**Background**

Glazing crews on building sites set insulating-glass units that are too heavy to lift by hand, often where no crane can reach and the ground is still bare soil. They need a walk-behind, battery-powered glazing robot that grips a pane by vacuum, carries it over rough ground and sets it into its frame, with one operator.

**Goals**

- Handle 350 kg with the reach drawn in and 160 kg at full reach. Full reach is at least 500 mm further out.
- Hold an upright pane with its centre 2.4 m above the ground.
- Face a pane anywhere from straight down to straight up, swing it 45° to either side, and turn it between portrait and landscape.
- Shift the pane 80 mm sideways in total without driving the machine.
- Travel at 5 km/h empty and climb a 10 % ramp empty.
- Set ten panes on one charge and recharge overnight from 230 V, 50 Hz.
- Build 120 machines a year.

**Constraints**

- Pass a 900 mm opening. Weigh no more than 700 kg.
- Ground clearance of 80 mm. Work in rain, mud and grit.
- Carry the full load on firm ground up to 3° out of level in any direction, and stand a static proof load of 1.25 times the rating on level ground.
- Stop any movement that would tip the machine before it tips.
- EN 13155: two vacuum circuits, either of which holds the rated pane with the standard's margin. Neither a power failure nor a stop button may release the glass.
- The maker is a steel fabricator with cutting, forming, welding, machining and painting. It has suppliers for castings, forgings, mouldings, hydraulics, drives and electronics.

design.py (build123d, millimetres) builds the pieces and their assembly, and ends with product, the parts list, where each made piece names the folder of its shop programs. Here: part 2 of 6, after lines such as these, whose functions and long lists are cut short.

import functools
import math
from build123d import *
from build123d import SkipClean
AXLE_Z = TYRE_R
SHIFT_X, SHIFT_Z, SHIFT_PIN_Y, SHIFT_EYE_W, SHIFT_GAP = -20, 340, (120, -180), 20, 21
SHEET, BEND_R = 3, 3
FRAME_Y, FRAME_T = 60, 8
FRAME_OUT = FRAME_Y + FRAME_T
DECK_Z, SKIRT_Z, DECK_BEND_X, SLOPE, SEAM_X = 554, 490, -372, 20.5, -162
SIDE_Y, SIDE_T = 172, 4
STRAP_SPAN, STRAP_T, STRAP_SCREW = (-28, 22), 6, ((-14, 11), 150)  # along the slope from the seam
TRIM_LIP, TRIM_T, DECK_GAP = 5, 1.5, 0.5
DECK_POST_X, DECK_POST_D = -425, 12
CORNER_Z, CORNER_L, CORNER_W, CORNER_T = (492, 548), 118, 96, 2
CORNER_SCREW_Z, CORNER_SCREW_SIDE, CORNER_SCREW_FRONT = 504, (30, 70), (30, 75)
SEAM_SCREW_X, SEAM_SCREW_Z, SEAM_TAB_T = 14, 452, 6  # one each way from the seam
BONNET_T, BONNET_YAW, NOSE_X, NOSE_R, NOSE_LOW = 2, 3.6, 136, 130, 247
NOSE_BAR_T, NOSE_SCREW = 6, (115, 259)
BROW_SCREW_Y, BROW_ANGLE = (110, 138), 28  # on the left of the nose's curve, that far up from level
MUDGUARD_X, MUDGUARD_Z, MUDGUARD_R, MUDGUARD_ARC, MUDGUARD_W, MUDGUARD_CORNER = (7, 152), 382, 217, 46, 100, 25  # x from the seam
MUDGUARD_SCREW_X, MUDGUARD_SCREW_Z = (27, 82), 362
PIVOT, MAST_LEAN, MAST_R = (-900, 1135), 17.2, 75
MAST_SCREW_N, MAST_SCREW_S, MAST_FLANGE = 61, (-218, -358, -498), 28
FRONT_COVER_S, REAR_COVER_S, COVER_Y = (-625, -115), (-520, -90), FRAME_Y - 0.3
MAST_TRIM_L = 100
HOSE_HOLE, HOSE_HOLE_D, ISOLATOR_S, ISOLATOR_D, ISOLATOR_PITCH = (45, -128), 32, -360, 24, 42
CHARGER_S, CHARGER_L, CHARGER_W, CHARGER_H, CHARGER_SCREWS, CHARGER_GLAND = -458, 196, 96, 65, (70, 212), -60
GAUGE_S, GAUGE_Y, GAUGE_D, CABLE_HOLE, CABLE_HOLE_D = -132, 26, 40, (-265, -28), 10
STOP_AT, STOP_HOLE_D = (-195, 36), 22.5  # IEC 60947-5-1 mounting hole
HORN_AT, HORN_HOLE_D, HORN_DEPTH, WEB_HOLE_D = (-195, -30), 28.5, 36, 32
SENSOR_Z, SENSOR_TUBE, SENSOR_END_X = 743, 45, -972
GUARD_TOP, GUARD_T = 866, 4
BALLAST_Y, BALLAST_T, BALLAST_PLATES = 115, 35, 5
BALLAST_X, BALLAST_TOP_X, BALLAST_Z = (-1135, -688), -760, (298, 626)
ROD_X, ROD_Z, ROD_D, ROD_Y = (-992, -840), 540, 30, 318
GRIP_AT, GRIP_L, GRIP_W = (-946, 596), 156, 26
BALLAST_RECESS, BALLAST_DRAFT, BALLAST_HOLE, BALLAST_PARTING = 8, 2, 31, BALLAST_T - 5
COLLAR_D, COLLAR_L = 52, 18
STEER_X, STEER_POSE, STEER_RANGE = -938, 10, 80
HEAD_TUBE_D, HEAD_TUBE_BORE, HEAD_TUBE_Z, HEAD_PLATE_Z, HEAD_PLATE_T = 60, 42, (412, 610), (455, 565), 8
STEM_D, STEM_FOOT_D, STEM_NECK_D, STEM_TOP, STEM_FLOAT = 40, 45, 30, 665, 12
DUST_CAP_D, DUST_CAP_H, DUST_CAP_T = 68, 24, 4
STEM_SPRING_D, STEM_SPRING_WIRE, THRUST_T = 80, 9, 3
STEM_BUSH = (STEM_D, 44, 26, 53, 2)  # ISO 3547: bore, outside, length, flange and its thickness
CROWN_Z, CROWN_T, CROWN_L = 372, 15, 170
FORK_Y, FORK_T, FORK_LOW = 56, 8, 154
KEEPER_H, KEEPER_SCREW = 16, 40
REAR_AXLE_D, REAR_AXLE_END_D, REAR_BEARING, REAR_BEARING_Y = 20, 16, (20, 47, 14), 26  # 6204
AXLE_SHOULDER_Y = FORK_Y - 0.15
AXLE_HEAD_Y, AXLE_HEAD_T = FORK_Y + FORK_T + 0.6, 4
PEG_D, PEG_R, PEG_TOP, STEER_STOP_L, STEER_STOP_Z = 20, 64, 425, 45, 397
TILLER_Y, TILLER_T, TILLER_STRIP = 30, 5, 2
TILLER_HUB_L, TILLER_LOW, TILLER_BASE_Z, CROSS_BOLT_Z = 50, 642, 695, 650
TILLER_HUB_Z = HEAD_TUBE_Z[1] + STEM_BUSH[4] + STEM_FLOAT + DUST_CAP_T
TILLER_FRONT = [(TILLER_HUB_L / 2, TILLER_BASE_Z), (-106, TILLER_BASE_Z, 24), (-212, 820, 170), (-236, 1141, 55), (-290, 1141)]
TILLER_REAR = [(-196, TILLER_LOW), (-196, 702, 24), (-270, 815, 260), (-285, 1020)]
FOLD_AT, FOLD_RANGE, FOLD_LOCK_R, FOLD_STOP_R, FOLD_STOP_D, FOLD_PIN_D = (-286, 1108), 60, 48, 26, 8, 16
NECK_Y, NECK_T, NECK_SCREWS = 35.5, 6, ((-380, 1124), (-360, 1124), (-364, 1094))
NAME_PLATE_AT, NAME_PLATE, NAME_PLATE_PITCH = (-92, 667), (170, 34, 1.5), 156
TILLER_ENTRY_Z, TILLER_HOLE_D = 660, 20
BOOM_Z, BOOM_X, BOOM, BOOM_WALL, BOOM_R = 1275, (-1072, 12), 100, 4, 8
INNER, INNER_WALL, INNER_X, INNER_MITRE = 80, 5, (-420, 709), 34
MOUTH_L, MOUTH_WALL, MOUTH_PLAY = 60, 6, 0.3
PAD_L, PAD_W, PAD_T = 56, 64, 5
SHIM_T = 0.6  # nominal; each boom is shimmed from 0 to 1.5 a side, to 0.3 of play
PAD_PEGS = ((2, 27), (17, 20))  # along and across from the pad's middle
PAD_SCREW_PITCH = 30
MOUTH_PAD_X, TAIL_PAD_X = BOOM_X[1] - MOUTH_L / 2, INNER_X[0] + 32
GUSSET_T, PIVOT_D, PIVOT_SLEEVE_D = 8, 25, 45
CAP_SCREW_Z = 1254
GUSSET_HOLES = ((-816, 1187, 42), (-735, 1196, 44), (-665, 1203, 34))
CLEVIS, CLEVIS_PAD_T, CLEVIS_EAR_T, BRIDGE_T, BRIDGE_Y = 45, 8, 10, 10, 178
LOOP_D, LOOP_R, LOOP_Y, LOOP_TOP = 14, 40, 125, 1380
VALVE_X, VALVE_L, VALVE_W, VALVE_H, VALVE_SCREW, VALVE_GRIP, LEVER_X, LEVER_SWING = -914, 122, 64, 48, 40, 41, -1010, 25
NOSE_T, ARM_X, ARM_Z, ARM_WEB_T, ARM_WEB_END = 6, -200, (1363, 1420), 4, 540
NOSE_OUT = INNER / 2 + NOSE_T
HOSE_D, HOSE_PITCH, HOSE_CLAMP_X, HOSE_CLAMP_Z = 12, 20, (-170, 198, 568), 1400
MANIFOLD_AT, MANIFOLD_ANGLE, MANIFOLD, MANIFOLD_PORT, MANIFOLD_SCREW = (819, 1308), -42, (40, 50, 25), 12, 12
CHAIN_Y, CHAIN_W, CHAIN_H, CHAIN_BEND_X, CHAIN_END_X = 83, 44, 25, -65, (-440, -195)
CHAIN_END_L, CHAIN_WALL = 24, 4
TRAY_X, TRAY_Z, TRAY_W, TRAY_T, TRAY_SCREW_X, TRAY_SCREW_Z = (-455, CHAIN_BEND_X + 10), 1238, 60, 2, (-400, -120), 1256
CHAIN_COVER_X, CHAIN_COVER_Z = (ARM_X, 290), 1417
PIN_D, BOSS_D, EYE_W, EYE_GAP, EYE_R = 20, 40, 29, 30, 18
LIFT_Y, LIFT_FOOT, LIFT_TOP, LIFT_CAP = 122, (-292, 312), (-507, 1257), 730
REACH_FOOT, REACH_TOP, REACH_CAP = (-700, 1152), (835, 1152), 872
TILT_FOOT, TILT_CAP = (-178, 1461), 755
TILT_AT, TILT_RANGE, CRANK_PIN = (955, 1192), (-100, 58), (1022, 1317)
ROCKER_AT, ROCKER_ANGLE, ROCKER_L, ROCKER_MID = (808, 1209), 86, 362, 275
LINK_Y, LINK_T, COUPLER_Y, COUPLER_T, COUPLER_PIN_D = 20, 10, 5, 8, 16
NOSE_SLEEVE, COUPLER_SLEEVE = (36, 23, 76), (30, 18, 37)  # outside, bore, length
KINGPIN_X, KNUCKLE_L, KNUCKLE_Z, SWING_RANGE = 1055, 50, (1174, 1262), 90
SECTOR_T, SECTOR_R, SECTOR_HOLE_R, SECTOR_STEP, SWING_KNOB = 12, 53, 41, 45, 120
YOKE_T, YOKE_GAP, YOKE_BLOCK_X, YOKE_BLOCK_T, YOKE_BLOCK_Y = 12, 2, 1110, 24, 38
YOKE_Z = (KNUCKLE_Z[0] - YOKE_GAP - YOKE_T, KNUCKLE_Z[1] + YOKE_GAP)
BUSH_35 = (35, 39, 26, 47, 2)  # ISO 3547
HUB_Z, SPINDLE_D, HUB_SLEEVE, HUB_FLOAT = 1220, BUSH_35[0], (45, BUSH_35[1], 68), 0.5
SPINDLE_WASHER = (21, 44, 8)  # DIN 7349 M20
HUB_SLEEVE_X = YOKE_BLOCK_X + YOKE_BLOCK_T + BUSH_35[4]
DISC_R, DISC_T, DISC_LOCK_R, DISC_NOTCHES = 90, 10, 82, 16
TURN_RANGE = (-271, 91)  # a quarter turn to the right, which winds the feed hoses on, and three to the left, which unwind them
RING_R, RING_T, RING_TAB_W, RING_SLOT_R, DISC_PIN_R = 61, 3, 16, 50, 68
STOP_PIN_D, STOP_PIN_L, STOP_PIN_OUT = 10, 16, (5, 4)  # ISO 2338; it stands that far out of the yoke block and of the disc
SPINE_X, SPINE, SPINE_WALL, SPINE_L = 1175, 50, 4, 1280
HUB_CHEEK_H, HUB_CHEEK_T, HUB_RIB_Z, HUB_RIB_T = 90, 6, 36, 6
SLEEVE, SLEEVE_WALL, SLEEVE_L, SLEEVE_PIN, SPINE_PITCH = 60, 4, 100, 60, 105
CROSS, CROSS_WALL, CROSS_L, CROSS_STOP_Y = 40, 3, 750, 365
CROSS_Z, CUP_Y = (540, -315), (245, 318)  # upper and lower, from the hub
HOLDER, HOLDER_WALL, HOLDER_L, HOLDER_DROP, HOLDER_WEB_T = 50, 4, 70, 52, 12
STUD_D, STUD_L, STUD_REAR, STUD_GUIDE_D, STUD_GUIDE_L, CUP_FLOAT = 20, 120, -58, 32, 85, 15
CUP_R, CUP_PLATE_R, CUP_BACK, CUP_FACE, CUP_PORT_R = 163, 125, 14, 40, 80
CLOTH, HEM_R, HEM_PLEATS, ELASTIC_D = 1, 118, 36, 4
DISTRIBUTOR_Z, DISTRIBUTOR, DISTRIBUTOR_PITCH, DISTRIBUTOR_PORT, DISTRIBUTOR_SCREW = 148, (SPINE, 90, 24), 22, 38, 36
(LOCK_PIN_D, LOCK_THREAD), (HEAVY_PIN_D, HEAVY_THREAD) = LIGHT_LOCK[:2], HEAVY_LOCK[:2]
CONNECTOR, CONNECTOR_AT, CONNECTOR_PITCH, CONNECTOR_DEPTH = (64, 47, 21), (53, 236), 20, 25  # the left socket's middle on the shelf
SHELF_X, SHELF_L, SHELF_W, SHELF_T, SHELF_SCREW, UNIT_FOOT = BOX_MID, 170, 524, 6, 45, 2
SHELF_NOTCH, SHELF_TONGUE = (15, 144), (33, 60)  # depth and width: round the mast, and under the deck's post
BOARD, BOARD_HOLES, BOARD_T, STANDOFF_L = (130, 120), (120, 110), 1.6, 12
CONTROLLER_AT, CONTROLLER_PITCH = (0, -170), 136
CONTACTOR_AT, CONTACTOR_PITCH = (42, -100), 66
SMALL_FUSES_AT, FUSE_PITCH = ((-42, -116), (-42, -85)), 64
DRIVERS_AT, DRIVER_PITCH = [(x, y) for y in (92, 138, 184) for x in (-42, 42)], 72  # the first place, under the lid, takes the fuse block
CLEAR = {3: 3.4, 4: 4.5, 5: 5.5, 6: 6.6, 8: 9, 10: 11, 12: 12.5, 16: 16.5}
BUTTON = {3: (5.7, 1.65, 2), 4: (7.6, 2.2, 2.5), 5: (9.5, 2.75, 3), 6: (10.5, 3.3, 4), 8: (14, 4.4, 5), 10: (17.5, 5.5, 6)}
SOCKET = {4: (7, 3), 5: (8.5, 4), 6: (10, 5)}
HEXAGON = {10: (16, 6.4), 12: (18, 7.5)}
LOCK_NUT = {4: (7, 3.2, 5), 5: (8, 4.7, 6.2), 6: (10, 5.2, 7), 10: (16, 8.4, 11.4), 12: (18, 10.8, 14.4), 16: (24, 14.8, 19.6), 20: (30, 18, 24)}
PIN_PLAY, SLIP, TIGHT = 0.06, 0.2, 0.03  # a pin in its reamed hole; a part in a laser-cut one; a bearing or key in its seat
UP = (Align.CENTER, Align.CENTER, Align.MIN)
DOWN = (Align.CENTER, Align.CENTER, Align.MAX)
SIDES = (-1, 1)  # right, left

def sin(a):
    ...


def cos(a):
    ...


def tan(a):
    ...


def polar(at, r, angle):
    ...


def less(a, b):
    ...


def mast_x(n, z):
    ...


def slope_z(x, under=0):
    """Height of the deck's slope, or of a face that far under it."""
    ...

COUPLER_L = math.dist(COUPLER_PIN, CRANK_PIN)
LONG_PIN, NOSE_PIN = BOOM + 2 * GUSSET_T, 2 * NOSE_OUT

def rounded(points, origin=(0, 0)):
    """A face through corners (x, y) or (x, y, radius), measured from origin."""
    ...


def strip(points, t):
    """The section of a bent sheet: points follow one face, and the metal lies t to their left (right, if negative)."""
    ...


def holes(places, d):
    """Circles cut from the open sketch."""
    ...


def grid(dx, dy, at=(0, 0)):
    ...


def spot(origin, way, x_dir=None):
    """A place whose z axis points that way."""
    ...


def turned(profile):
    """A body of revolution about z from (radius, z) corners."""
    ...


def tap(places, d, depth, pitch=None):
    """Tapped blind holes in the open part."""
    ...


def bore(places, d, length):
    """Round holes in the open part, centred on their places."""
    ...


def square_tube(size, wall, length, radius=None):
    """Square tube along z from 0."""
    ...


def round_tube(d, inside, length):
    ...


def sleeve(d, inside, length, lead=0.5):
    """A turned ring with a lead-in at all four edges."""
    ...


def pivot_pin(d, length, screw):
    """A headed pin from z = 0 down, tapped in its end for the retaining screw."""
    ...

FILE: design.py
def make_left_corner_bracket():
    """Origin in the corner between side wall and front wall."""
    low, high = CORNER_Z
    with BuildPart() as bracket:
        with BuildSketch(Plane.XY.offset(low)):
            add(strip([(CORNER_L, 0), (0, 0, 2 * CORNER_T), (0, CORNER_W)], -CORNER_T))
        extrude(amount=high - low)
        with BuildSketch(Plane.XZ):
            add(rounded([(48, high), (CORNER_L, low + 6), (CORNER_L, high)]))
        extrude(amount=-2 * CORNER_T, mode=Mode.SUBTRACT)
        bore([spot((x, 0, CORNER_SCREW_Z), (0, 1, 0)) for x in CORNER_SCREW_SIDE] + [spot((0, y, CORNER_SCREW_Z), (1, 0, 0)) for y in CORNER_SCREW_FRONT], CLEAR[5], 3 * CORNER_T)
    return bracket.part


def make_right_corner_bracket():
    left = make_left_corner_bracket()
    with BuildPart() as bracket:
        mirror(left, about=Plane.XZ)
    return bracket.part


BONNET_LINE = [(SEAM_X + 0.5, slope_z(SEAM_X + 0.5, SHEET - BONNET_T)), (NOSE_X, slope_z(NOSE_X, SHEET - BONNET_T), NOSE_R), (NOSE_X, NOSE_LOW)]
BROW = polar((NOSE_X - NOSE_R, BONNET_LINE[1][1] - NOSE_R * tan(45 - SLOPE / 2)), NOSE_R, BROW_ANGLE)
BROW_SCREWS = [spot((BROW[0], y, BROW[1]), (cos(BROW_ANGLE), 0, sin(BROW_ANGLE)), (0, 1, 0)) for y in BROW_SCREW_Y]


def make_bonnet_top():
    rear, front = SEAM_X - 5, NOSE_X + 5
    half = [(x, SIDE_Y - (x - SEAM_X) * tan(BONNET_YAW) - BONNET_T / cos(BONNET_YAW) - 0.1) for x in (rear, front)]
    along = STRAP_SCREW[0][1]
    with BuildPart() as top:
        with BuildSketch(Plane.XZ):
            add(strip(BONNET_LINE, -BONNET_T))
        extrude(amount=SIDE_Y, both=True)
        with BuildSketch():
            add(rounded([*half, *[(x, -y) for x, y in half[::-1]]]))
        extrude(amount=DECK_Z, mode=Mode.INTERSECT)
        bore([spot((SEAM_X + along * cos(SLOPE), s * STRAP_SCREW[1], slope_z(SEAM_X) - along * sin(SLOPE)), (sin(SLOPE), 0, cos(SLOPE))) for s in SIDES], CLEAR[5], 12)
        bore([spot((NOSE_X, s * NOSE_SCREW[0], NOSE_SCREW[1]), (1, 0, 0)) for s in SIDES], CLEAR[6], 12)
        bore(BROW_SCREWS, CLEAR[4], 12)
    return top.part


def make_bonnet_cheek():
    """x runs from the seam; the arch clears the sliding axle carrier."""
    top = [((p[0] - SEAM_X) / cos(BONNET_YAW), *p[1:]) for p in BONNET_LINE]
    arch, nose = SHIFT_X - SEAM_X, top[2][0]
    with BuildPart() as cheek:
        with BuildSketch():
            add(rounded([*top, (nose - 4, NOSE_LOW), (nose - 4, 272), (nose - 28, 318, 20), (arch + 50, 335, 10), (arch + 30, SHIFT_Z + 29, 8), (arch - 30, SHIFT_Z + 29, 8), (arch - 42, 350, 8), (top[0][0], 350)]))
            holes([(SEAM_SCREW_X, SEAM_SCREW_Z), *[(x, MUDGUARD_SCREW_Z) for x in MUDGUARD_SCREW_X]], CLEAR[5])
        extrude(amount=BONNET_T)
    return cheek.part


def make_left_mudguard():
    """Origin on the bonnet cheek at the seam, level with its own top."""
    start, crest = MUDGUARD_X
    reach, flange_end, bend = MUDGUARD_R * tan(MUDGUARD_ARC / 2), MUDGUARD_SCREW_X[1] + 18, BEND_R + SHEET
    corner = (crest + reach, 0)
    with BuildPart() as guard:
        with BuildSketch(Plane.XZ):
            add(strip([(start, 0), (*corner, MUDGUARD_R), polar(corner, reach, -MUDGUARD_ARC)], -SHEET))
        extrude(amount=-MUDGUARD_W)
        fillet(guard.edges().group_by(Axis.Y)[-1].sort_by(Axis.X)[-1], MUDGUARD_CORNER)
        Box(flange_end + SHEET, bend + 2, 2 * SHEET, align=(Align.MIN, Align.MIN, Align.CENTER), mode=Mode.SUBTRACT)
        with BuildSketch(Plane.YZ.offset(start)):
            add(strip([(0, -30), (0, 0, bend), (bend + 2, 0)], -SHEET))
        extrude(amount=flange_end - start)
        bore([spot((x, 0, MUDGUARD_SCREW_Z - MUDGUARD_Z), (0, 1, 0)) for x in MUDGUARD_SCREW_X], CLEAR[5], 3 * SHEET)
    return guard.part


def make_right_mudguard():
    left = make_left_mudguard()
    with BuildPart() as guard:
        mirror(left, about=Plane.XZ)
    return guard.part


def mast_cover(span):
    """A channel whose outer face is x = 0; z runs along the mast."""
    with BuildPart() as cover:
        with BuildSketch(Plane.XY.offset(span[0])):
            add(strip([(-MAST_FLANGE, -COVER_Y), (0, -COVER_Y, BEND_R + SHEET), (0, COVER_Y, BEND_R + SHEET), (-MAST_FLANGE, COVER_Y)], SHEET))
        extrude(amount=span[1] - span[0])
        bore([spot((MAST_SCREW_N - MAST_R, 0, s), (0, 1, 0)) for s in MAST_SCREW_S], CLEAR[5], 3 * FRAME_Y)
    return cover.part


def make_mast_front_cover():
    with BuildPart() as cover:
        add(mast_cover(FRONT_COVER_S))
        bore([spot((0, y, s), (1, 0, 0)) for y, s in grid(*CHARGER_SCREWS, (0, CHARGER_S))], CLEAR[4], 3 * SHEET)
        bore([spot((HOSE_HOLE[0] - MAST_R, 0, HOSE_HOLE[1]), (0, 1, 0))], HOSE_HOLE_D + 4, 3 * FRAME_Y)
        bore([spot((0, 0, CHARGER_S + CHARGER_GLAND), (1, 0, 0))], 16, 3 * SHEET)  # for the charger's gland
    return cover.part


def make_mast_trim():
    """Edge trim on the front cover's top edge, over which the boom's leads slide."""
    with BuildPart() as trim:
        with Locations((0, 0, -TRIM_LIP)):
            Box(SHEET + 2 * TRIM_T, MAST_TRIM_L, TRIM_LIP + TRIM_T, align=UP)
            fillet(trim.edges().filter_by(Axis.Y).group_by(Axis.Z)[-1], TRIM_T)
            Box(SHEET, MAST_TRIM_L, TRIM_LIP, align=UP, mode=Mode.SUBTRACT)
    return trim.part


def make_mast_rear_cover():
    """Turned half round when it is fitted."""
    with BuildPart() as cover:
        add(mast_cover(REAR_COVER_S))
        bore([spot((0, s * GAUGE_Y, GAUGE_S), (1, 0, 0)) for s in SIDES], GAUGE_D, 3 * SHEET)
        bore([spot((0, -STOP_AT[1], STOP_AT[0]), (1, 0, 0))], STOP_HOLE_D, 3 * SHEET)
        bore([spot((0, -HORN_AT[1], HORN_AT[0]), (1, 0, 0))], HORN_HOLE_D, 3 * SHEET)
        bore([spot((0, -CABLE_HOLE[1], CABLE_HOLE[0]), (1, 0, 0))], CABLE_HOLE_D, 3 * SHEET)
    return cover.part


def make_sensor_arm():
    """Along z from the rear end; x points up."""
    length = mast_x(-MAST_R, SENSOR_Z) - SENSOR_END_X
    with BuildPart() as arm:
        add(square_tube(SENSOR_TUBE, 4, length + SENSOR_TUBE))
        split(bisect_by=Plane((0, 0, length), z_dir=(sin(MAST_LEAN), 0, cos(MAST_LEAN))), keep=Keep.BOTTOM)
        at = STEER_X - SENSOR_END_X
        bore([spot((SENSOR_TUBE / 2, 0, at), (1, 0, 0))], CLEAR[16], 12)
        bore([spot((-SENSOR_TUBE / 2, 0, at), (1, 0, 0))], 13, 12)
    return arm.part


def make_switch_guard():
    """Closes the sensor arm and stands up behind the overload switch."""
    low, high, half = -SENSOR_TUBE / 2, GUARD_TOP - SENSOR_Z, SENSOR_TUBE / 2
    with BuildPart() as guard:
        with BuildSketch():
            add(rounded([(-half, low, 8), (half, low, 8), (half, high, 8), (-half, high, 8)]))
        extrude(amount=GUARD_T)
    return guard.part


def make_control_shelf():
    """It passes between the batteries' poles, and has a battery's socket behind each door.."""
    x = SHELF_L / 2
    half = [(SHELF_NOTCH[0] - x, SHELF_NOTCH[1] / 2, 3), (-x, SHELF_NOTCH[1] / 2, 3), (-x, SHELF_W / 2, 8), (x, SHELF_W / 2, 8), (x, SHELF_TONGUE[1] / 2, 8), (x + SHELF_TONGUE[0], SHELF_TONGUE[1] / 2, 12)]
    with BuildPart() as shelf:
        with BuildSketch():
            add(rounded([*half, *[(u, -y, r) for u, y, r in half[::-1]]]))
            holes(grid(2 * SHELF_SCREW, 2 * FRAME_Y + FRAME_T), CLEAR[4])
            holes(grid(*BOARD_HOLES), 4.2)
            holes(SHELF_SCREWS + CONNECTOR_SCREWS, 4)
            holes([(DECK_POST_X - SHELF_X, 0)], CLEAR[5])
        extrude(amount=SHELF_T)
    return shelf.part


SHELF_SCREWS = [(x + s * pitch / 2, y) for (x, y), pitch in [(CONTROLLER_AT, CONTROLLER_PITCH), (CONTACTOR_AT, CONTACTOR_PITCH), *[(p, FUSE_PITCH) for p in SMALL_FUSES_AT], *[(p, DRIVER_PITCH) for p in DRIVERS_AT]] for s in SIDES]
CONNECTOR_SCREWS = [(s * (CONNECTOR_AT[0] + x), s * CONNECTOR_AT[1]) for s in SIDES for x in (0, CONNECTOR_PITCH)]


def make_logic_board():
    with BuildPart() as board:
        with BuildSketch():
            Rectangle(*BOARD)
            holes(grid(*BOARD_HOLES), 3.2)
        extrude(amount=BOARD_T)
    return board.part


# Ballast


def ballast_casting(arch):
    """A cast plate with its hollow back on z = 0 and its origin between the rods. arch: cut away for the steered wheel."""
    (rear, front), (low, high), origin = BALLAST_X, BALLAST_Z, (sum(ROD_X) / 2, ROD_Z)
    foot = [(STEER_X - 135, low, 10), (STEER_X - 95, low + 85, 30), (STEER_X + 95, low + 85, 30), (STEER_X + 135, low, 10)] if arch else []
    floor = low + (115 if arch else 28)
    with BuildPart() as plate:
        with BuildSketch(Plane.XY.offset(BALLAST_PARTING), mode=Mode.PRIVATE) as rim:
            add(rounded([(rear, low, 18), *foot, (front, low, 22), (BALLAST_TOP_X, high, 24), (rear, high, 24)], origin))
        with BuildSketch(Plane.XY.offset(BALLAST_PARTING), mode=Mode.PRIVATE) as grip:
            with Locations(less(GRIP_AT, origin)):
                SlotOverall(GRIP_L, GRIP_W)
        for amount in (-BALLAST_PARTING, BALLAST_T - BALLAST_PARTING):
            extrude(rim.sketch, amount=amount, taper=BALLAST_DRAFT)
            extrude(grip.sketch, amount=amount, taper=-BALLAST_DRAFT, mode=Mode.SUBTRACT)
        fillet(plate.faces().sort_by(Axis.Z)[-1].edges(), 3)
        with BuildSketch():
            add(rounded([(rear + 28, floor, 25), (front - 40, floor, 25), (BALLAST_TOP_X - 5, ROD_Z - 36, 25), (rear + 28, ROD_Z - 36, 25)], origin))
        extrude(amount=BALLAST_RECESS, taper=15, mode=Mode.SUBTRACT)
        fillet(plate.faces().filter_by(lambda f: abs(f.center().Z - BALLAST_RECESS) < 1e-3).edges(), 6)
    return plate.part


def ballast(arch):
    with BuildPart() as plate:
        add(ballast_casting(arch))
        bore([(x - sum(ROD_X) / 2, 0) for x in ROD_X], BALLAST_HOLE, 3 * BALLAST_T)
    return plate.part


def make_right_ballast():
    return ballast(False)


def make_right_inner_ballast():
    return ballast(True)


def mirrored(piece):
    with BuildPart() as twin:
        mirror(piece, about=Plane.YZ)
    return twin.part


def make_left_ballast():
    return mirrored(ballast(False))


def make_left_inner_ballast():
    return mirrored(ballast(True))


def make_ballast_collar():
    with BuildPart() as collar:
        add(sleeve(COLLAR_D, ROD_D + 0.5, COLLAR_L, 1))
        bore([spot((COLLAR_D / 2, 0, COLLAR_L / 2), (1, 0, 0))], 8, COLLAR_D)
    return collar.part


# Fork and tiller


def make_fork_crown():
    with BuildPart() as crown:
        with BuildSketch():
            RectangleRounded(CROWN_L, 2 * (FORK_Y + FORK_T), 3)
            holes([(0, 0)], STEM_FOOT_D + SLIP)
            holes([(-PEG_R, 0)], PEG_D + SLIP)
        extrude(amount=CROWN_T)
    return crown.part


def make_fork_leg():
    """Origin on the axle, which goes in from below."""
    low, top = FORK_LOW - AXLE_Z, CROWN_Z - AXLE_Z
    half = [(CROWN_L / 2 - 3, top), (CROWN_L / 2 - 3, 90, 100), (61, low, 6), (REAR_AXLE_END_D / 2 + 0.1, low), (REAR_AXLE_END_D / 2 + 0.1, REAR_AXLE_END_D / 2 + 0.1, REAR_AXLE_END_D / 2 + 0.1)]
    face = rounded([*half, *[(-p[0], *p[1:]) for p in half[::-1]]])
    with BuildPart() as leg:
        extrude(face, amount=FORK_T)
        tap([spot((s * KEEPER_SCREW, low, FORK_T / 2), (0, -1, 0)) for s in SIDES], 4, 11)
    return leg.part


def make_axle_keeper():
    top, tongue = FORK_LOW - AXLE_Z, REAR_AXLE_END_D / 2 - 0.2
    half = [(tongue, -REAR_AXLE_END_D / 2), (tongue, top), (56, top), (52, top - KEEPER_H, 4)]
    face = rounded([*half, *[(-p[0], *p[1:]) for p in half[::-1]]])
    with BuildPart() as keeper:
        extrude(face, amount=FORK_T)
        bore([spot((s * KEEPER_SCREW, top, FORK_T / 2), (0, 1, 0)) for s in SIDES], CLEAR[4], 3 * KEEPER_H)
    return keeper.part


def make_rear_axle():
    """Each fork leg sits in a groove, so the axle ties the two together and they share a side force. The bearings pass over its heads.."""
    r, neck, end = REAR_AXLE_D / 2 - 0.01, REAR_AXLE_END_D / 2, AXLE_HEAD_Y + AXLE_HEAD_T
    half = [(0, end), (r - 0.5, end), (r, end - 0.5), (r, AXLE_HEAD_Y + 0.5), (r - 0.5, AXLE_HEAD_Y), (neck, AXLE_HEAD_Y), (neck, AXLE_SHOULDER_Y), (r - 0.5, AXLE_SHOULDER_Y), (r, AXLE_SHOULDER_Y - 0.5)]
    return turned([*half, *[(x, -z) for x, z in half[::-1]]])


def make_axle_spacer():
    return sleeve(28, REAR_AXLE_D + SLIP, AXLE_SHOULDER_Y - REAR_BEARING_Y - REAR_BEARING[2])


def make_distance_tube():
    return sleeve(28, REAR_AXLE_D + SLIP, 2 * REAR_BEARING_Y)


STEM_COLLAR_L = HEAD_TUBE_Z[0] - STEM_BUSH[4] - CROWN_Z - CROWN_T


def make_steering_stem():
    """z = 0 under the crown. It turns and slides in its bushes, so that it drops when the rear wheel unloads.

    Foot and journal meet in a slim taper, without a notch: it yields at 2200 N m, and a skid or a kerb gives 1300..
    """
    r, foot, neck = (STEM_D - PIN_PLAY) / 2, STEM_FOOT_D / 2, (STEM_NECK_D - PIN_PLAY) / 2
    journal, shoulder, top = CROWN_T + STEM_COLLAR_L - 1, TILLER_HUB_Z - DUST_CAP_T - CROWN_Z, STEM_TOP - CROWN_Z
    with BuildPart() as stem:
        add(turned([(0, 0), (foot - 1, 0), (foot, 1), (foot, CROWN_T + 6), (r, journal), (r, shoulder - 1), (r - 1, shoulder), (neck, shoulder), (neck, top - 1), (neck - 1, top), (0, top)]))
        bore([spot((0, 0, CROSS_BOLT_Z - CROWN_Z), (1, 0, 0))], 10.1, 2 * STEM_D)
    return stem.part


def make_stem_collar():
    """Stands on the crown, over the stem's weld, and carries the lower bush.."""
    r, i, top = HEAD_TUBE_D / 2, STEM_FOOT_D / 2 + SLIP, STEM_COLLAR_L
    return turned([(i + 4.5, 0), (r - 0.5, 0), (r, 0.5), (r, top - 0.5), (r - 0.5, top), (i + 0.3, top), (i, top - 0.3), (i, 4.5)])


def make_dust_cap():
    """z = 0 under the tiller's hub. Its skirt laps the head tube and keeps grit and ice out of the stem's float.."""
    r, skirt, i = DUST_CAP_D / 2, HEAD_TUBE_D / 2 + 0.5, STEM_NECK_D / 2 + 0.1
    return turned([(i, 0), (r - 2, 0), (r, -2), (r, -DUST_CAP_H), (skirt + 1, -DUST_CAP_H), (skirt, 1 - DUST_CAP_H), (skirt, -DUST_CAP_T), (i, -DUST_CAP_T)])


STEM_SPRING_Z = (CROWN_Z + CROWN_T + THRUST_T, HEAD_PLATE_Z[0])


def make_stem_spring():
    """Lies round the head tube and weighs the load on the rear wheel: 870 N with the stem home, 62 N less for each mm that it drops.."""
    return round_tube(STEM_SPRING_D, STEM_SPRING_D - 2 * STEM_SPRING_WIRE, STEM_SPRING_Z[1] - STEM_SPRING_Z[0])


def make_thrust_washer():
    """Between the crown and the stem spring."""
    return round_tube(STEM_SPRING_D + 6, HEAD_TUBE_D + 2 * SLIP, THRUST_T)


def make_steering_peg():
    """Meets the lugs under the frame plates square on at full lock."""
    return round_tube(PEG_D, 0, PEG_TOP - CROWN_Z)


def make_tiller_hub():
    with BuildPart() as hub:
        Box(TILLER_HUB_L, 2 * TILLER_Y, TILLER_BASE_Z - TILLER_STRIP - TILLER_HUB_Z, align=UP)
        Hole(STEM_NECK_D / 2)
        bore([spot((TILLER_HUB_L / 2, 0, CROSS_BOLT_Z - TILLER_HUB_Z), (1, 0, 0))], 10.1, TILLER_HUB_L)
        bore([spot((-TILLER_HUB_L / 2, 0, CROSS_BOLT_Z - TILLER_HUB_Z), (1, 0, 0))], 10, TILLER_HUB_L)
    return hub.part


def make_tiller_side():
    top = TILLER_FRONT[-1][1]
    with BuildPart() as side:
        with BuildSketch():
            add(rounded([(TILLER_HUB_L / 2, TILLER_LOW), *TILLER_FRONT[:-1], (-318, top, 28), (-318, 1072, 25), (-286.3, 1038, 20), *TILLER_REAR[-2::-1]], (0, TILLER_LOW)))
            pivot = less(FOLD_AT, (0, TILLER_LOW))
            holes([pivot], FOLD_PIN_D)
            holes([(NAME_PLATE_AT[0] + s * NAME_PLATE_PITCH / 2, NAME_PLATE_AT[1] - TILLER_LOW) for s in SIDES], 3)
            holes([polar(pivot, FOLD_LOCK_R, a - 90) for a in (0, FOLD_RANGE)], LOCK_PIN_D + SLIP)
            SlotArc(Edge.make_three_point_arc(*[polar(pivot, FOLD_STOP_R, a * FOLD_RANGE / 2) for a in (-1, 0, 1)]), FOLD_STOP_D + SLIP, mode=Mode.SUBTRACT)
        extrude(amount=TILLER_T)
    return side.part


def make_name_plate():
    with BuildPart() as plate:
        with BuildSketch():
            RectangleRounded(*NAME_PLATE[:2], 12)
            holes([(s * NAME_PLATE_PITCH / 2, 0) for s in SIDES], CLEAR[3])
        extrude(amount=NAME_PLATE[2])
    return plate.part


def make_tiller_front():
    section = strip([(p[0], p[1] - TILLER_LOW, *p[2:]) for p in TILLER_FRONT], TILLER_STRIP)
    with BuildPart() as front:
        extrude(section, amount=2 * TILLER_Y)
    return front.part


TILLER_EXIT_WAY = math.degrees(math.atan2(*less(TILLER_REAR[2], TILLER_REAR[1])[::-1]))
TILLER_EXIT = polar(TILLER_REAR[1], 32, TILLER_EXIT_WAY)


def make_tiller_back():
    section = strip([(p[0], p[1] - TILLER_LOW, *p[2:]) for p in TILLER_REAR], -TILLER_STRIP)
    with BuildPart() as back:
        extrude(section, amount=2 * TILLER_Y)
        bore([spot((TILLER_EXIT[0], TILLER_EXIT[1] - TILLER_LOW, TILLER_Y), (*polar((0, 0), 1, TILLER_EXIT_WAY + 90), 0))], TILLER_HOLE_D, 12)
        bore([spot((TILLER_REAR[0][0], TILLER_ENTRY_Z - TILLER_LOW, TILLER_Y), (1, 0, 0))], TILLER_HOLE_D, 12)
    return back.part


def neck_plate(at, hole):
    with BuildPart() as plate:
        with BuildSketch():
            add(rounded([(-394, 1141), (-251, 1141, 33), (-251, 1075, 40), (-276, 1040, 18), (-312, 1040, 25), (-356, 1083, 15), (-394, 1081)], FOLD_AT))
            holes([(0, 0)], FOLD_PIN_D)
            holes([less(p, FOLD_AT) for p in NECK_SCREWS], CLEAR[6])
            holes([at], hole)
        extrude(amount=NECK_T)
    return plate.part


def make_right_neck_plate():
    return neck_plate((0, -FOLD_LOCK_R), CLEAR[LOCK_THREAD])


def make_left_neck_plate():
    return neck_plate(polar((0, 0), FOLD_STOP_R, -FOLD_RANGE / 2), FOLD_STOP_D + SLIP)


def make_fold_pin():
    return pivot_pin(FOLD_PIN_D, 2 * (NECK_Y + NECK_T), 8)


# Outer boom: its tubes run along z, with x to the machine's left and y up


def pad_pegs(middle):
    """Four places on each face of the boom's mouth: (way, across, along)."""
    return [(way, s * across, middle + along) for way in (0, 90, 180, 270) for along, across in PAD_PEGS for s in SIDES]


def on_face(way, across, along, out):
    """A place on one face of a tube along z."""
    return Rot(0, 0, way) * spot((out, across, along), (1, 0, 0), (0, 0, 1))


def make_boom_tube():
    rear = BOOM_X[0]
    with BuildPart() as tube:
        add(square_tube(BOOM, BOOM_WALL, BOOM_X[1] - rear, BOOM_R))
        bore([on_face(*p, BOOM / 2) for p in pad_pegs(MOUTH_PAD_X - rear)], CLEAR[6], 3 * BOOM_WALL)
        bore([on_face(90, 0, VALVE_X - rear + s * VALVE_SCREW, BOOM / 2) for s in SIDES], 4, 3 * BOOM_WALL)
        bore([on_face(0, TRAY_SCREW_Z - BOOM_Z, x - rear, BOOM / 2) for x in TRAY_SCREW_X], 4, 3 * BOOM_WALL)
    return tube.part


def make_boom_mouth():
    """One half of the collar; the two close on the tube whatever its size."""
    side, top = BOOM / 2, BOOM / 2 + MOUTH_PLAY
    with BuildPart() as mouth:
        with BuildSketch():
            add(strip([(0.5, -top), (side, -top, BOOM_R), (side, top, BOOM_R), (0.5, top)], -MOUTH_WALL))
        extrude(amount=MOUTH_L)
        bore([on_face(*p, BOOM / 2 + MOUTH_WALL) for p in pad_pegs(MOUTH_L / 2)], 6, 3 * MOUTH_WALL)
    return mouth.part


def make_boom_cap():
    with BuildPart() as cap:
        with BuildSketch():
            RectangleRounded(BOOM, BOOM, BOOM_R)
            holes([(0, CAP_SCREW_Z - BOOM_Z)], CLEAR[8])
            holes([(0, -38)], 8)  # vent and drain
        extrude(amount=SHEET)
    return cap.part


def make_boom_gusset():
    rear, top = PIVOT[0] - 60, BOOM_Z + 13
    with BuildPart() as gusset:
        with BuildSketch():
            add(rounded([(rear, top, 12), (rear, PIVOT[1] - 58, 56), (PIVOT[0] + 40, PIVOT[1] - 58, 50), (PIVOT[0] + 78, PIVOT[1] + 5, 25), (-760, 1150, 30), (REACH_FOOT[0] + 2, REACH_FOOT[1] - 34, 28),
                         (-560, 1238, 20), (-560, top, 18)], PIVOT))
            holes([(0, 0)], PIVOT_SLEEVE_D + SLIP)
            holes([less(REACH_FOOT, PIVOT)], BOSS_D + SLIP)
            for x, z, d in GUSSET_HOLES:
                holes([less((x, z), PIVOT)], d)
        extrude(amount=GUSSET_T)
    return gusset.part


def make_pivot_sleeve():
    """For two 25 x 28 bushes."""
    return sleeve(PIVOT_SLEEVE_D, 28, LONG_PIN)


def make_gusset_boss():
    return sleeve(BOSS_D, PIN_D, (LONG_PIN - EYE_GAP) / 2)


def make_clevis_pad():
    with BuildPart() as pad:
        with BuildSketch():
            RectangleRounded(76, BOOM - 2 * BOOM_R - 4, 8)
        extrude(amount=CLEVIS_PAD_T)
    return pad.part


CLEVIS_Y = BOOM / 2 + CLEVIS_PAD_T
CLEVIS_SCREW_L = 60


def make_clevis_block():
    """Takes the end of the rod's ISO 7379 shoulder screw."""
    length = LIFT_Y - EYE_GAP / 2 - CLEVIS_Y
    with BuildPart() as block:
        with BuildSketch():
            RectangleRounded(CLEVIS, CLEVIS, 8)
        extrude(amount=length)
        with Locations((0, 0, length)):
            CounterBoreHole(8, PIN_D / 2, CLEVIS_SCREW_L - EYE_GAP - CLEVIS_EAR_T)
    return block.part


def make_clevis_ear():
    r = CLEVIS / 2
    with BuildPart() as ear:
        with BuildSketch():
            add(rounded([(-r, r), (-r, -r, r), (r, -r, r), (r, r)]))
            holes([(0, 0)], PIN_D)
        extrude(amount=CLEVIS_EAR_T)
    return ear.part


def make_clevis_bridge():
    with BuildPart() as bridge:
        with BuildSketch():
            add(rounded([(-CLEVIS / 2, 0), (CLEVIS / 2, 0), (CLEVIS / 2, BRIDGE_Y - CLEVIS_Y, 18), (-CLEVIS / 2, BRIDGE_Y - CLEVIS_Y, 18)]))
        extrude(amount=BRIDGE_T)
    return bridge.part


LOOP_FOOT_Z = LIFT_TOP[1] + CLEVIS / 2 + BRIDGE_T
LOOP_LEG = LOOP_TOP - LOOP_D / 2 - LOOP_R - LOOP_FOOT_Z


def make_lifting_eye():
    with BuildPart() as eye:
        with BuildLine(Plane.YZ) as path:
            Line((-LOOP_R, 0), (-LOOP_R, LOOP_LEG))
            ThreePointArc((-LOOP_R, LOOP_LEG), (0, LOOP_LEG + LOOP_R), (LOOP_R, LOOP_LEG))
            Line((LOOP_R, LOOP_LEG), (LOOP_R, 0))
        with BuildSketch():
            with Locations((0, -LOOP_R)):
                Circle(LOOP_D / 2)
        sweep(path=path.wire())
    return eye.part


def make_boom_pin():
    return pivot_pin(PIVOT_D, 2 * (FRAME_OUT + FRAME_T), 10)


def make_long_pin():
    return pivot_pin(PIN_D, LONG_PIN, 10)


def make_nose_pin():
    return pivot_pin(PIN_D, NOSE_PIN, 10)


def make_mouth_pad():
    """Hangs on the tips of four of the mouth's screws."""
    with BuildPart() as pad:
        Box(PAD_L, PAD_W, PAD_T, align=UP)
        bore([(along, s * across) for along, across in PAD_PEGS for s in SIDES], 6.2, 3 * PAD_T)
    return pad.part


def make_tail_pad():
    with BuildPart() as pad:
        Box(PAD_L, PAD_W, PAD_T, align=UP)
        with Locations([(s * PAD_SCREW_PITCH / 2, 0, PAD_T) for s in SIDES]):
            CounterSinkHole(CLEAR[5] / 2, 6.2, counter_sink_angle=90)
    return pad.part


def make_pad_shim():
    """Lies behind a mouth pad or a tail pad."""
    with BuildPart() as shim:
        with BuildSketch():
            Rectangle(PAD_L, PAD_W)
            holes([(along, s * across) for along, across in PAD_PEGS for s in SIDES], 6.2)
            holes([(s * PAD_SCREW_PITCH / 2, 0) for s in SIDES], CLEAR[5])
        extrude(amount=SHIM_T)
    return shim.part


CHAIN_SCREW_X = [x + CHAIN_END_L / 2 for x in CHAIN_END_X]


def make_chain_tray():
    """Origin on the boom's side, level with the top of the tray's floor."""
    with BuildPart() as tray:
        with BuildSketch(Plane.YZ.offset(TRAY_X[0])):
            add(strip([(0, 32), (0, -TRAY_T, 2 * TRAY_T), (TRAY_W, -TRAY_T)], TRAY_T))
        extrude(amount=TRAY_X[1] - TRAY_X[0])
        bore([spot((x, 0, TRAY_SCREW_Z - TRAY_Z), (0, 1, 0)) for x in TRAY_SCREW_X], CLEAR[4], 3 * TRAY_T)
        bore([(CHAIN_SCREW_X[0], CHAIN_Y - BOOM / 2)], CLEAR[4], 3 * TRAY_T)
    return tray.part

def make_chain_cover():
    """Origin on the nose plate, level with the cover's underside."""
    width = TRAY_W + BOOM / 2 - NOSE_OUT
    with BuildPart() as cover:
        with BuildSketch(Plane.YZ.offset(CHAIN_COVER_X[0])):
            add(strip([(0, -28), (0, TRAY_T, 2 * TRAY_T), (width, TRAY_T)], -TRAY_T))
        extrude(amount=CHAIN_COVER_X[1] - CHAIN_COVER_X[0])
        bore([spot((x, 0, HOSE_CLAMP_Z - CHAIN_COVER_Z), (0, 1, 0)) for x in HOSE_CLAMP_X[:2]], CLEAR[5], 3 * TRAY_T)
        bore([(CHAIN_SCREW_X[1], CHAIN_Y - NOSE_OUT)], CLEAR[4], 3 * TRAY_T)
    return cover.part


# Inner boom


def make_inner_tube():
    """The front end is mitred to clear the rocker."""
    length = INNER_X[1] - INNER_X[0]
    with BuildPart() as tube:
        add(square_tube(INNER, INNER_WALL, length + INNER, 8))
        split(bisect_by=Plane((0, 0, length), z_dir=(0, sin(INNER_MITRE), cos(INNER_MITRE))), keep=Keep.BOTTOM)
        bore([on_face(way, 0, TAIL_PAD_X - INNER_X[0] + s * PAD_SCREW_PITCH / 2, INNER / 2) for way in (0, 90, 180, 270) for s in SIDES], 5, 3 * INNER_WALL)
    return tube.part


MANIFOLD_SCREWS = [polar(MANIFOLD_AT, s * MANIFOLD_SCREW, MANIFOLD_ANGLE) for s in SIDES]


def make_nose_plate():
    """The down-curved nose and the arm that carries the tilt actuator."""
    low, high = ARM_Z
    belly = BOOM_Z - INNER / 2 - 2
    with BuildPart() as plate:
        with BuildSketch():
            add(rounded([(ARM_X + 8, low, 8), (538, low, 30), (574, 1339, 30), (640, 1337, 10), (650, 1316), (650, belly), (700, belly - 6, 60), (800, 1126, 40), (978, 1150, 25), (1003, 1192, 25),
                         (895, 1289, 300), (715, high, 330), (TILT_FOOT[0] + 58, high, 20), (TILT_FOOT[0] + 8, TILT_FOOT[1] + 26, 18), (ARM_X - 4, TILT_FOOT[1] + 22, 20), (ARM_X - 4, high - 10, 20)], TILT_AT))
            holes([(0, 0), less(ROCKER_AT, TILT_AT)], PIN_D)
            holes([less(p, TILT_AT) for p in (TILT_FOOT, REACH_TOP)], PIN_D)
            holes([less(p, TILT_AT) for p in [*MANIFOLD_SCREWS, *[(x, HOSE_CLAMP_Z) for x in HOSE_CLAMP_X]]], 5)
        extrude(amount=NOSE_T)
    return plate.part


def make_arm_web():
    length = ARM_WEB_END - ARM_X - 20
    with BuildPart() as web:
        with BuildSketch():
            Rectangle(length, INNER)
            with GridLocations(85, 0, 8, 1):
                SlotOverall(60, 46, mode=Mode.SUBTRACT)
        extrude(amount=ARM_WEB_T)
    return web.part


def make_nose_boss():
    return sleeve(BOSS_D - 4, PIN_D, (INNER - EYE_GAP) / 2)


def make_manifold():
    """Two straight passages with M10 x 1 ports."""
    length, width, height = MANIFOLD
    with BuildPart() as block:
        Box(length, width, height, align=UP)
        bore([spot((0, s * MANIFOLD_PORT, height / 2), (1, 0, 0)) for s in SIDES], 9, length)
        bore([spot((e * length / 2, s * MANIFOLD_PORT, height / 2), (1, 0, 0)) for s in SIDES for e in SIDES], 10, 20)
        bore([(s * MANIFOLD_SCREW, 0) for s in SIDES], CLEAR[5], 3 * height)
    return block.part


# Tilt linkage


def make_rocker_plate():
    with BuildPart() as plate:
        with BuildSketch():
            add(rounded([(-27, -27, 26), (200, -30, 400), (ROCKER_L + 23, -22, 21), (ROCKER_L + 23, 22, 21), (200, 30, 400), (-27, 27, 26)]))
            holes([(0, 0)], NOSE_SLEEVE[0] + SLIP)
            holes([(ROCKER_MID, 0)], COUPLER_PIN_D)
            holes([(ROCKER_L, 0)], PIN_D)
        extrude(amount=LINK_T)
    return plate.part


def make_nose_sleeve():
    """For two 20 x 23 bushes."""
    return sleeve(*NOSE_SLEEVE)


def make_rod_spacer():
    return sleeve(30, PIN_D + SLIP, LINK_Y - EYE_GAP / 2)


def make_coupler_plate():
    with BuildPart() as plate:
        with BuildSketch():
            add(rounded([(-23, -23, 22), (COUPLER_L / 2, -20, 600), (COUPLER_L + 23, -23, 22), (COUPLER_L + 23, 24, 22), (COUPLER_L - 55, 46, 120), (50, 46, 120), (-23, 22, 22)]))
            holes([(0, 0), (COUPLER_L, 0)], COUPLER_SLEEVE[0] + SLIP)
        extrude(amount=COUPLER_T)
    return plate.part


def make_coupler_sleeve():
    """For two 16 x 18 bushes."""
    return sleeve(*COUPLER_SLEEVE)


def make_tilt_cheek():
    (x, z), (px, pz), low, top = TILT_AT, CRANK_PIN, KNUCKLE_Z[0], KNUCKLE_Z[1] - SECTOR_T
    front, notch = KINGPIN_X + 17, KINGPIN_X - 35
    with BuildPart() as cheek:
        with BuildSketch():
            add(rounded([(x - 29, z - 29, 28), (x + 32, z - 29, 20), (x + 50, low, 10), (front, low), (front, top), (notch, top, 5), (notch, pz - 33, 5), (px + 30, pz - 22, 18), (px + 30, pz + 30, 28),
                         (px - 24, pz + 30, 28), (x - 16, z + 68, 40), (x - 29, z + 30, 30)], TILT_AT))
            holes([(0, 0)], NOSE_SLEEVE[0] + SLIP)
            holes([less(CRANK_PIN, TILT_AT)], COUPLER_PIN_D)
        extrude(amount=LINK_T)
    return cheek.part


def make_knuckle():
    """Reamed with the sector on its top for two 20 x 23 bushes."""
    with BuildPart() as knuckle:
        Box(KNUCKLE_L, 2 * LINK_Y, KNUCKLE_Z[1] - SECTOR_T - KNUCKLE_Z[0], align=UP)
        Hole(NOSE_SLEEVE[1] / 2)
    return knuckle.part


def make_swing_sector():
    rear = -KNUCKLE_L / 2
    with BuildPart() as sector:
        with BuildSketch():
            add(rounded([(rear, -SECTOR_R, 15), (SECTOR_R, -SECTOR_R, SECTOR_R), (SECTOR_R, SECTOR_R, SECTOR_R), (rear, SECTOR_R, 15)]))
            holes([(0, 0)], NOSE_SLEEVE[1])
            holes([polar((0, 0), SECTOR_HOLE_R, a) for a in range(-SWING_RANGE, SWING_RANGE + 1, SECTOR_STEP)], CLEAR[HEAVY_PIN_D])
        extrude(amount=SECTOR_T)
    return sector.part


# Yoke and suction frame


def yoke_plate(upper):
    reach = YOKE_BLOCK_X - KINGPIN_X
    with BuildPart() as plate:
        with BuildSketch():
            add(rounded([(reach, -YOKE_BLOCK_Y), (reach, YOKE_BLOCK_Y), (-26, 22, 22), (-26, -22, 22)]))
            holes([(0, 0)], PIN_D)
            if upper:
                with Locations((reach + YOKE_BLOCK_T / 2, 0)):
                    Rectangle(YOKE_BLOCK_T, 2 * YOKE_BLOCK_Y)
                holes([(SECTOR_HOLE_R, 0)], HEAVY_THREAD)
        extrude(amount=YOKE_T)
    return plate.part


def make_yoke_plate():
    """Lies on top of the block and carries the swing plunger."""
    return yoke_plate(True)


def make_lower_yoke_plate():
    return yoke_plate(False)


STOP_PIN_SEAT = YOKE_BLOCK_T + STOP_PIN_OUT[0] - STOP_PIN_L


def yoke_block(t):
    top, low, y = YOKE_Z[1] - HUB_Z, YOKE_Z[0] - HUB_Z, YOKE_BLOCK_Y
    with BuildPart() as block:
        with BuildSketch():
            add(rounded([(-y, top), (-y, low - 6, 10), (-16, -DISC_LOCK_R - 17, 12), (16, -DISC_LOCK_R - 17, 12), (y, low - 6, 10), (y, top)]))
            holes([(0, 0)], SPINDLE_D)
            holes([(0, -DISC_LOCK_R)], LOCK_THREAD)
        extrude(amount=t)
        rod(STOP_PIN_D, (0, -RING_SLOT_R, STOP_PIN_SEAT), (0, 0, 1), t, Mode.SUBTRACT)
    return block.part


def make_yoke_block():
    """Faced to thickness, which sets the hub's end float."""
    return yoke_block(YOKE_BLOCK_T)


SPINDLE_SHOULDER = HUB_SLEEVE_X + HUB_SLEEVE[2] + BUSH_35[4] + HUB_FLOAT - YOKE_BLOCK_X
SPINDLE_THREAD = (SPINDLE_SHOULDER + 4, SPINDLE_SHOULDER + SPINDLE_WASHER[2] + LOCK_NUT[20][2] + 5)


def make_spindle():
    """Pressed into the yoke block from behind; seat and journal are of one size, so there is no shoulder where it is bent most. M20 at its tip."""
    seat, r, tip = SPINDLE_D / 2 + 0.025, (SPINDLE_D - PIN_PLAY) / 2, SPINDLE_THREAD[1]
    return turned([(0, -5), (21, -5), (22, -4), (22, 0), (seat, 0), (seat, YOKE_BLOCK_T - 1), (r, YOKE_BLOCK_T), (r, SPINDLE_SHOULDER - 0.5), (r - 0.5, SPINDLE_SHOULDER),
                   (10, SPINDLE_SHOULDER), (10, tip - 1.5), (8.5, tip), (0, tip)])


def make_index_disc():
    with BuildPart() as disc:
        with BuildSketch():
            Circle(DISC_R)
            holes([(0, 0)], HUB_SLEEVE[0] + SLIP)
            with PolarLocations(DISC_LOCK_R + 8, DISC_NOTCHES):
                SlotCenterToCenter(16, LOCK_PIN_D + SLIP, mode=Mode.SUBTRACT)
            holes([DISC_PIN_AT], STOP_PIN_D)
        extrude(amount=DISC_T)
    return disc.part


DISC_PIN_AT = polar((0, 0), DISC_PIN_R, 90 - sum(TURN_RANGE) / 2)
RING_PLAY = round((TURN_RANGE[1] - TURN_RANGE[0]) / 2 - 180 + math.degrees(math.asin((RING_TAB_W + STOP_PIN_D) / 2 / DISC_PIN_R)), 1)


def make_stop_ring():
    """Lies loose on the hub. The disc's pin takes its tab along until the slot ends on the yoke's pin, so the frame has one whole turn and no more.."""
    with BuildPart() as ring:
        with BuildSketch():
            Circle(RING_R)
            Rectangle(RING_TAB_W, DISC_PIN_R + STOP_PIN_D / 2, align=(Align.CENTER, Align.MAX))
            holes([(0, 0)], HUB_SLEEVE[0] + 2 * SLIP)
            SlotArc(Edge.make_three_point_arc(*[polar((0, 0), RING_SLOT_R, a * RING_PLAY - 90) for a in (-1, 0, 1)]), STOP_PIN_D + SLIP, mode=Mode.SUBTRACT)
        extrude(amount=RING_T)
    return ring.part


def make_hub_sleeve():
    """For two 35 x 39 bushes."""
    return sleeve(*HUB_SLEEVE)


SPINE_PIN_PLAY = 1  # an arm hangs with its pin on the bottom of the hole
SPINE_PIN_Z = [z - math.copysign(SLEEVE_PIN, z) + SPINE_PIN_PLAY + k * SPINE_PITCH for z, steps in zip(CROSS_Z, ((-2, -1, 0), (-2, -1, 0, 1))) for k in steps]
SPINE_STOP_Z = SPINE_L / 2 - 22


def make_spine():
    with BuildPart() as spine:
        with Locations((0, 0, -SPINE_L / 2)):
            add(square_tube(SPINE, SPINE_WALL, SPINE_L, 6))
        bore([spot((0, 0, 0), (1, 0, 0))], HUB_SLEEVE[0], 2 * SPINE)
        bore([spot((0, SPINE / 2, z), (0, 1, 0)) for z in SPINE_PIN_Z], LOCK_PIN_D + 2 * SPINE_PIN_PLAY, 3 * SPINE_WALL)
        bore([spot((-SPINE / 2, 0, s * SPINE_STOP_Z), (1, 0, 0)) for s in SIDES], CLEAR[6], 3 * SPINE_WALL)
        bore([spot((-SPINE / 2, 0, DISTRIBUTOR_Z + s * DISTRIBUTOR_SCREW), (1, 0, 0)) for s in SIDES], 4, 3 * SPINE_WALL)
    return spine.part


def make_hub_cheek():
    with BuildPart() as cheek:
        Box(SPINE, HUB_CHEEK_H, HUB_CHEEK_T, align=UP)
    return cheek.part


def make_hub_rib():
    face = rounded([(0, 0), (SPINE - 2, 0), (SPINE - 2, 6, 3), (6, 38, 3), (0, 38)])
    with BuildPart() as rib:
        extrude(face, amount=HUB_RIB_T)
    return rib.part


def make_cross_arm():
    with BuildPart() as arm:
        with Locations((0, 0, -CROSS_L / 2)):
            add(square_tube(CROSS, CROSS_WALL, CROSS_L))
        bore([spot((0, CROSS / 2, s * CROSS_STOP_Y), (0, 1, 0)) for s in SIDES], CLEAR[6], 3 * CROSS_WALL)
    return arm.part


def make_arm_sleeve():
    """z = 0 is level with the arm's middle."""
    with BuildPart() as tube:
        with Locations((0, 0, -CROSS / 2)):
            add(square_tube(SLEEVE, SLEEVE_WALL, SLEEVE_L, 6))
        bore([spot((0, 0, SLEEVE_PIN), (0, 1, 0))], CLEAR[LOCK_THREAD], 2 * SLEEVE)
    return tube.part


def corner_reach(size, radius):
    """From the middle of a square tube to the crest of its corner."""
    return (size / 2 - radius) / cos(45) + radius


HOLDER_R = 6
HOLDER_RISE = (HOLDER - CROSS) / 2 - HOLDER_WALL  # the clamp screw, on a corner, draws two walls of the sleeve against the arm


def make_holder_sleeve():
    with BuildPart() as tube:
        with Locations((0, 0, -HOLDER_L / 2)):
            add(square_tube(HOLDER, HOLDER_WALL, HOLDER_L, HOLDER_R))
        bore([spot((*polar((0, 0), corner_reach(HOLDER, HOLDER_R), 135), 0), (-1, 1, 0))], CLEAR[8], 6 * HOLDER_WALL)
    return tube.part


def make_holder_web():
    """Origin in the middle of the arm."""
    under, low, back = HOLDER_RISE - HOLDER / 2, STUD_GUIDE_D / 2 - HOLDER_DROP, -HOLDER_RISE - HOLDER / 2
    with BuildPart() as web:
        with BuildSketch():
            add(rounded([(STUD_REAR + 2, low), (22, low), (22, under), (back, under), (back, 10), (back - 6, 10), (STUD_REAR + 2, low + 8)]))
        extrude(amount=HOLDER_WEB_T)
    return web.part


def make_stud_guide():
    """The spigot centres the spring and ends the pad's float."""
    r, i, tip = STUD_GUIDE_D / 2, STUD_D / 2, STUD_L - CUP_FLOAT
    return turned([(i + 0.5, 0), (r - 0.5, 0), (r, 0.5), (r, STUD_GUIDE_L), (12.5, STUD_GUIDE_L), (12.5, tip - 0.5), (12, tip), (i + 0.5, tip), (i, tip - 0.5), (i, 0.5)])


def make_pad_spring():
    return round_tube(STUD_GUIDE_D, STUD_GUIDE_D - 6, STUD_L - STUD_GUIDE_L)


COVER_CORNER = 14


def make_cover_face():
    """Cloth drawn over the pad."""
    r, top = CUP_R + CLOTH, CUP_FACE + CLOTH
    with BuildPart() as cover:
        with BuildSketch(Plane.XZ):
            add(strip([(0, top), (r, top, COVER_CORNER + CLOTH), (r, CUP_BACK)], -CLOTH))
        revolve(axis=Axis.Z)
    return cover.part


def make_cover_hem():
    """Its pleats spread to pass over the pad's rim, and the elastic gathers them again. They lie flat behind the pad"""
    with BuildPart() as hem:
        with BuildSketch():
            Circle(CUP_R + CLOTH)
            Circle(HEM_R, mode=Mode.SUBTRACT)
            with PolarLocations(HEM_R, HEM_PLEATS):
                Rectangle(2 * (CUP_R - HEM_R - 4), 2, mode=Mode.SUBTRACT)
        extrude(amount=CLOTH)
    return hem.part


def make_cover_elastic():
    with BuildPart() as cord:
        Torus(HEM_R + ELASTIC_D, ELASTIC_D / 2, align=DOWN)
    return cord.part


# Standard parts


def shank(d, length):
    return [(d / 2, 0), (d / 2, 0.1 * d - length), (0.4 * d, -length), (0, -length)]


def hexagon(across, height, z=0, mode=Mode.ADD):
    """A six-sided prism in the open part."""
    corners = [polar((0, 0), across / 2 / cos(30), 60 * k) for k in range(6)]
    extrude(Pos(0, 0, z) * rounded(corners), amount=height, mode=mode)


@functools.cache
def button_screw(d, length):
    head, height, key = BUTTON[d]
    with BuildPart() as screw:
        add(turned([(0, height), (0.21 * head, height), (0.45 * head, 0.42 * height), (head / 2, 0.15 * height), (head / 2, 0), *shank(d, length)]))
        hexagon(key, height, 0.4 * height, Mode.SUBTRACT)
    return screw.part


@functools.cache
def socket_screw(d, length):
    head, key = SOCKET[d]
    with BuildPart() as screw:
        add(turned([(0, d), (0.45 * head, d), (head / 2, 0.9 * d), (head / 2, 0), *shank(d, length)]))
        hexagon(key, d, 0.45 * d, Mode.SUBTRACT)
    return screw.part


@functools.cache
def hex_bolt(d, length):
    with BuildPart() as bolt:
        add(turned([(0, 0), *shank(d, length)]))
        hexagon(*HEXAGON[d])
    return bolt.part


def countersunk_screw(d, length):
    head = 2.24 * d
    with BuildPart() as screw:
        add(turned([(0, 0), (head / 2, 0), (d / 2, (d - head) / 2), *shank(d, length)[1:]]))
        hexagon(0.6 * d, d, -0.44 * d, Mode.SUBTRACT)
    return screw.part


def set_screw(d, length):
    with BuildPart() as screw:
        add(turned([(0, 0), *shank(d, length)]))
        hexagon(d / 2, d, -d / 2, Mode.SUBTRACT)
    return screw.part


def dowel_pin(d, length):
    """Ground to m6, so that it is tight in a reamed hole."""
    r = (d + TIGHT / 2) / 2
    return turned([(0, 0), (r - 1, 0), (r, 1), (r, length - 1), (r - 1, length), (0, length)])
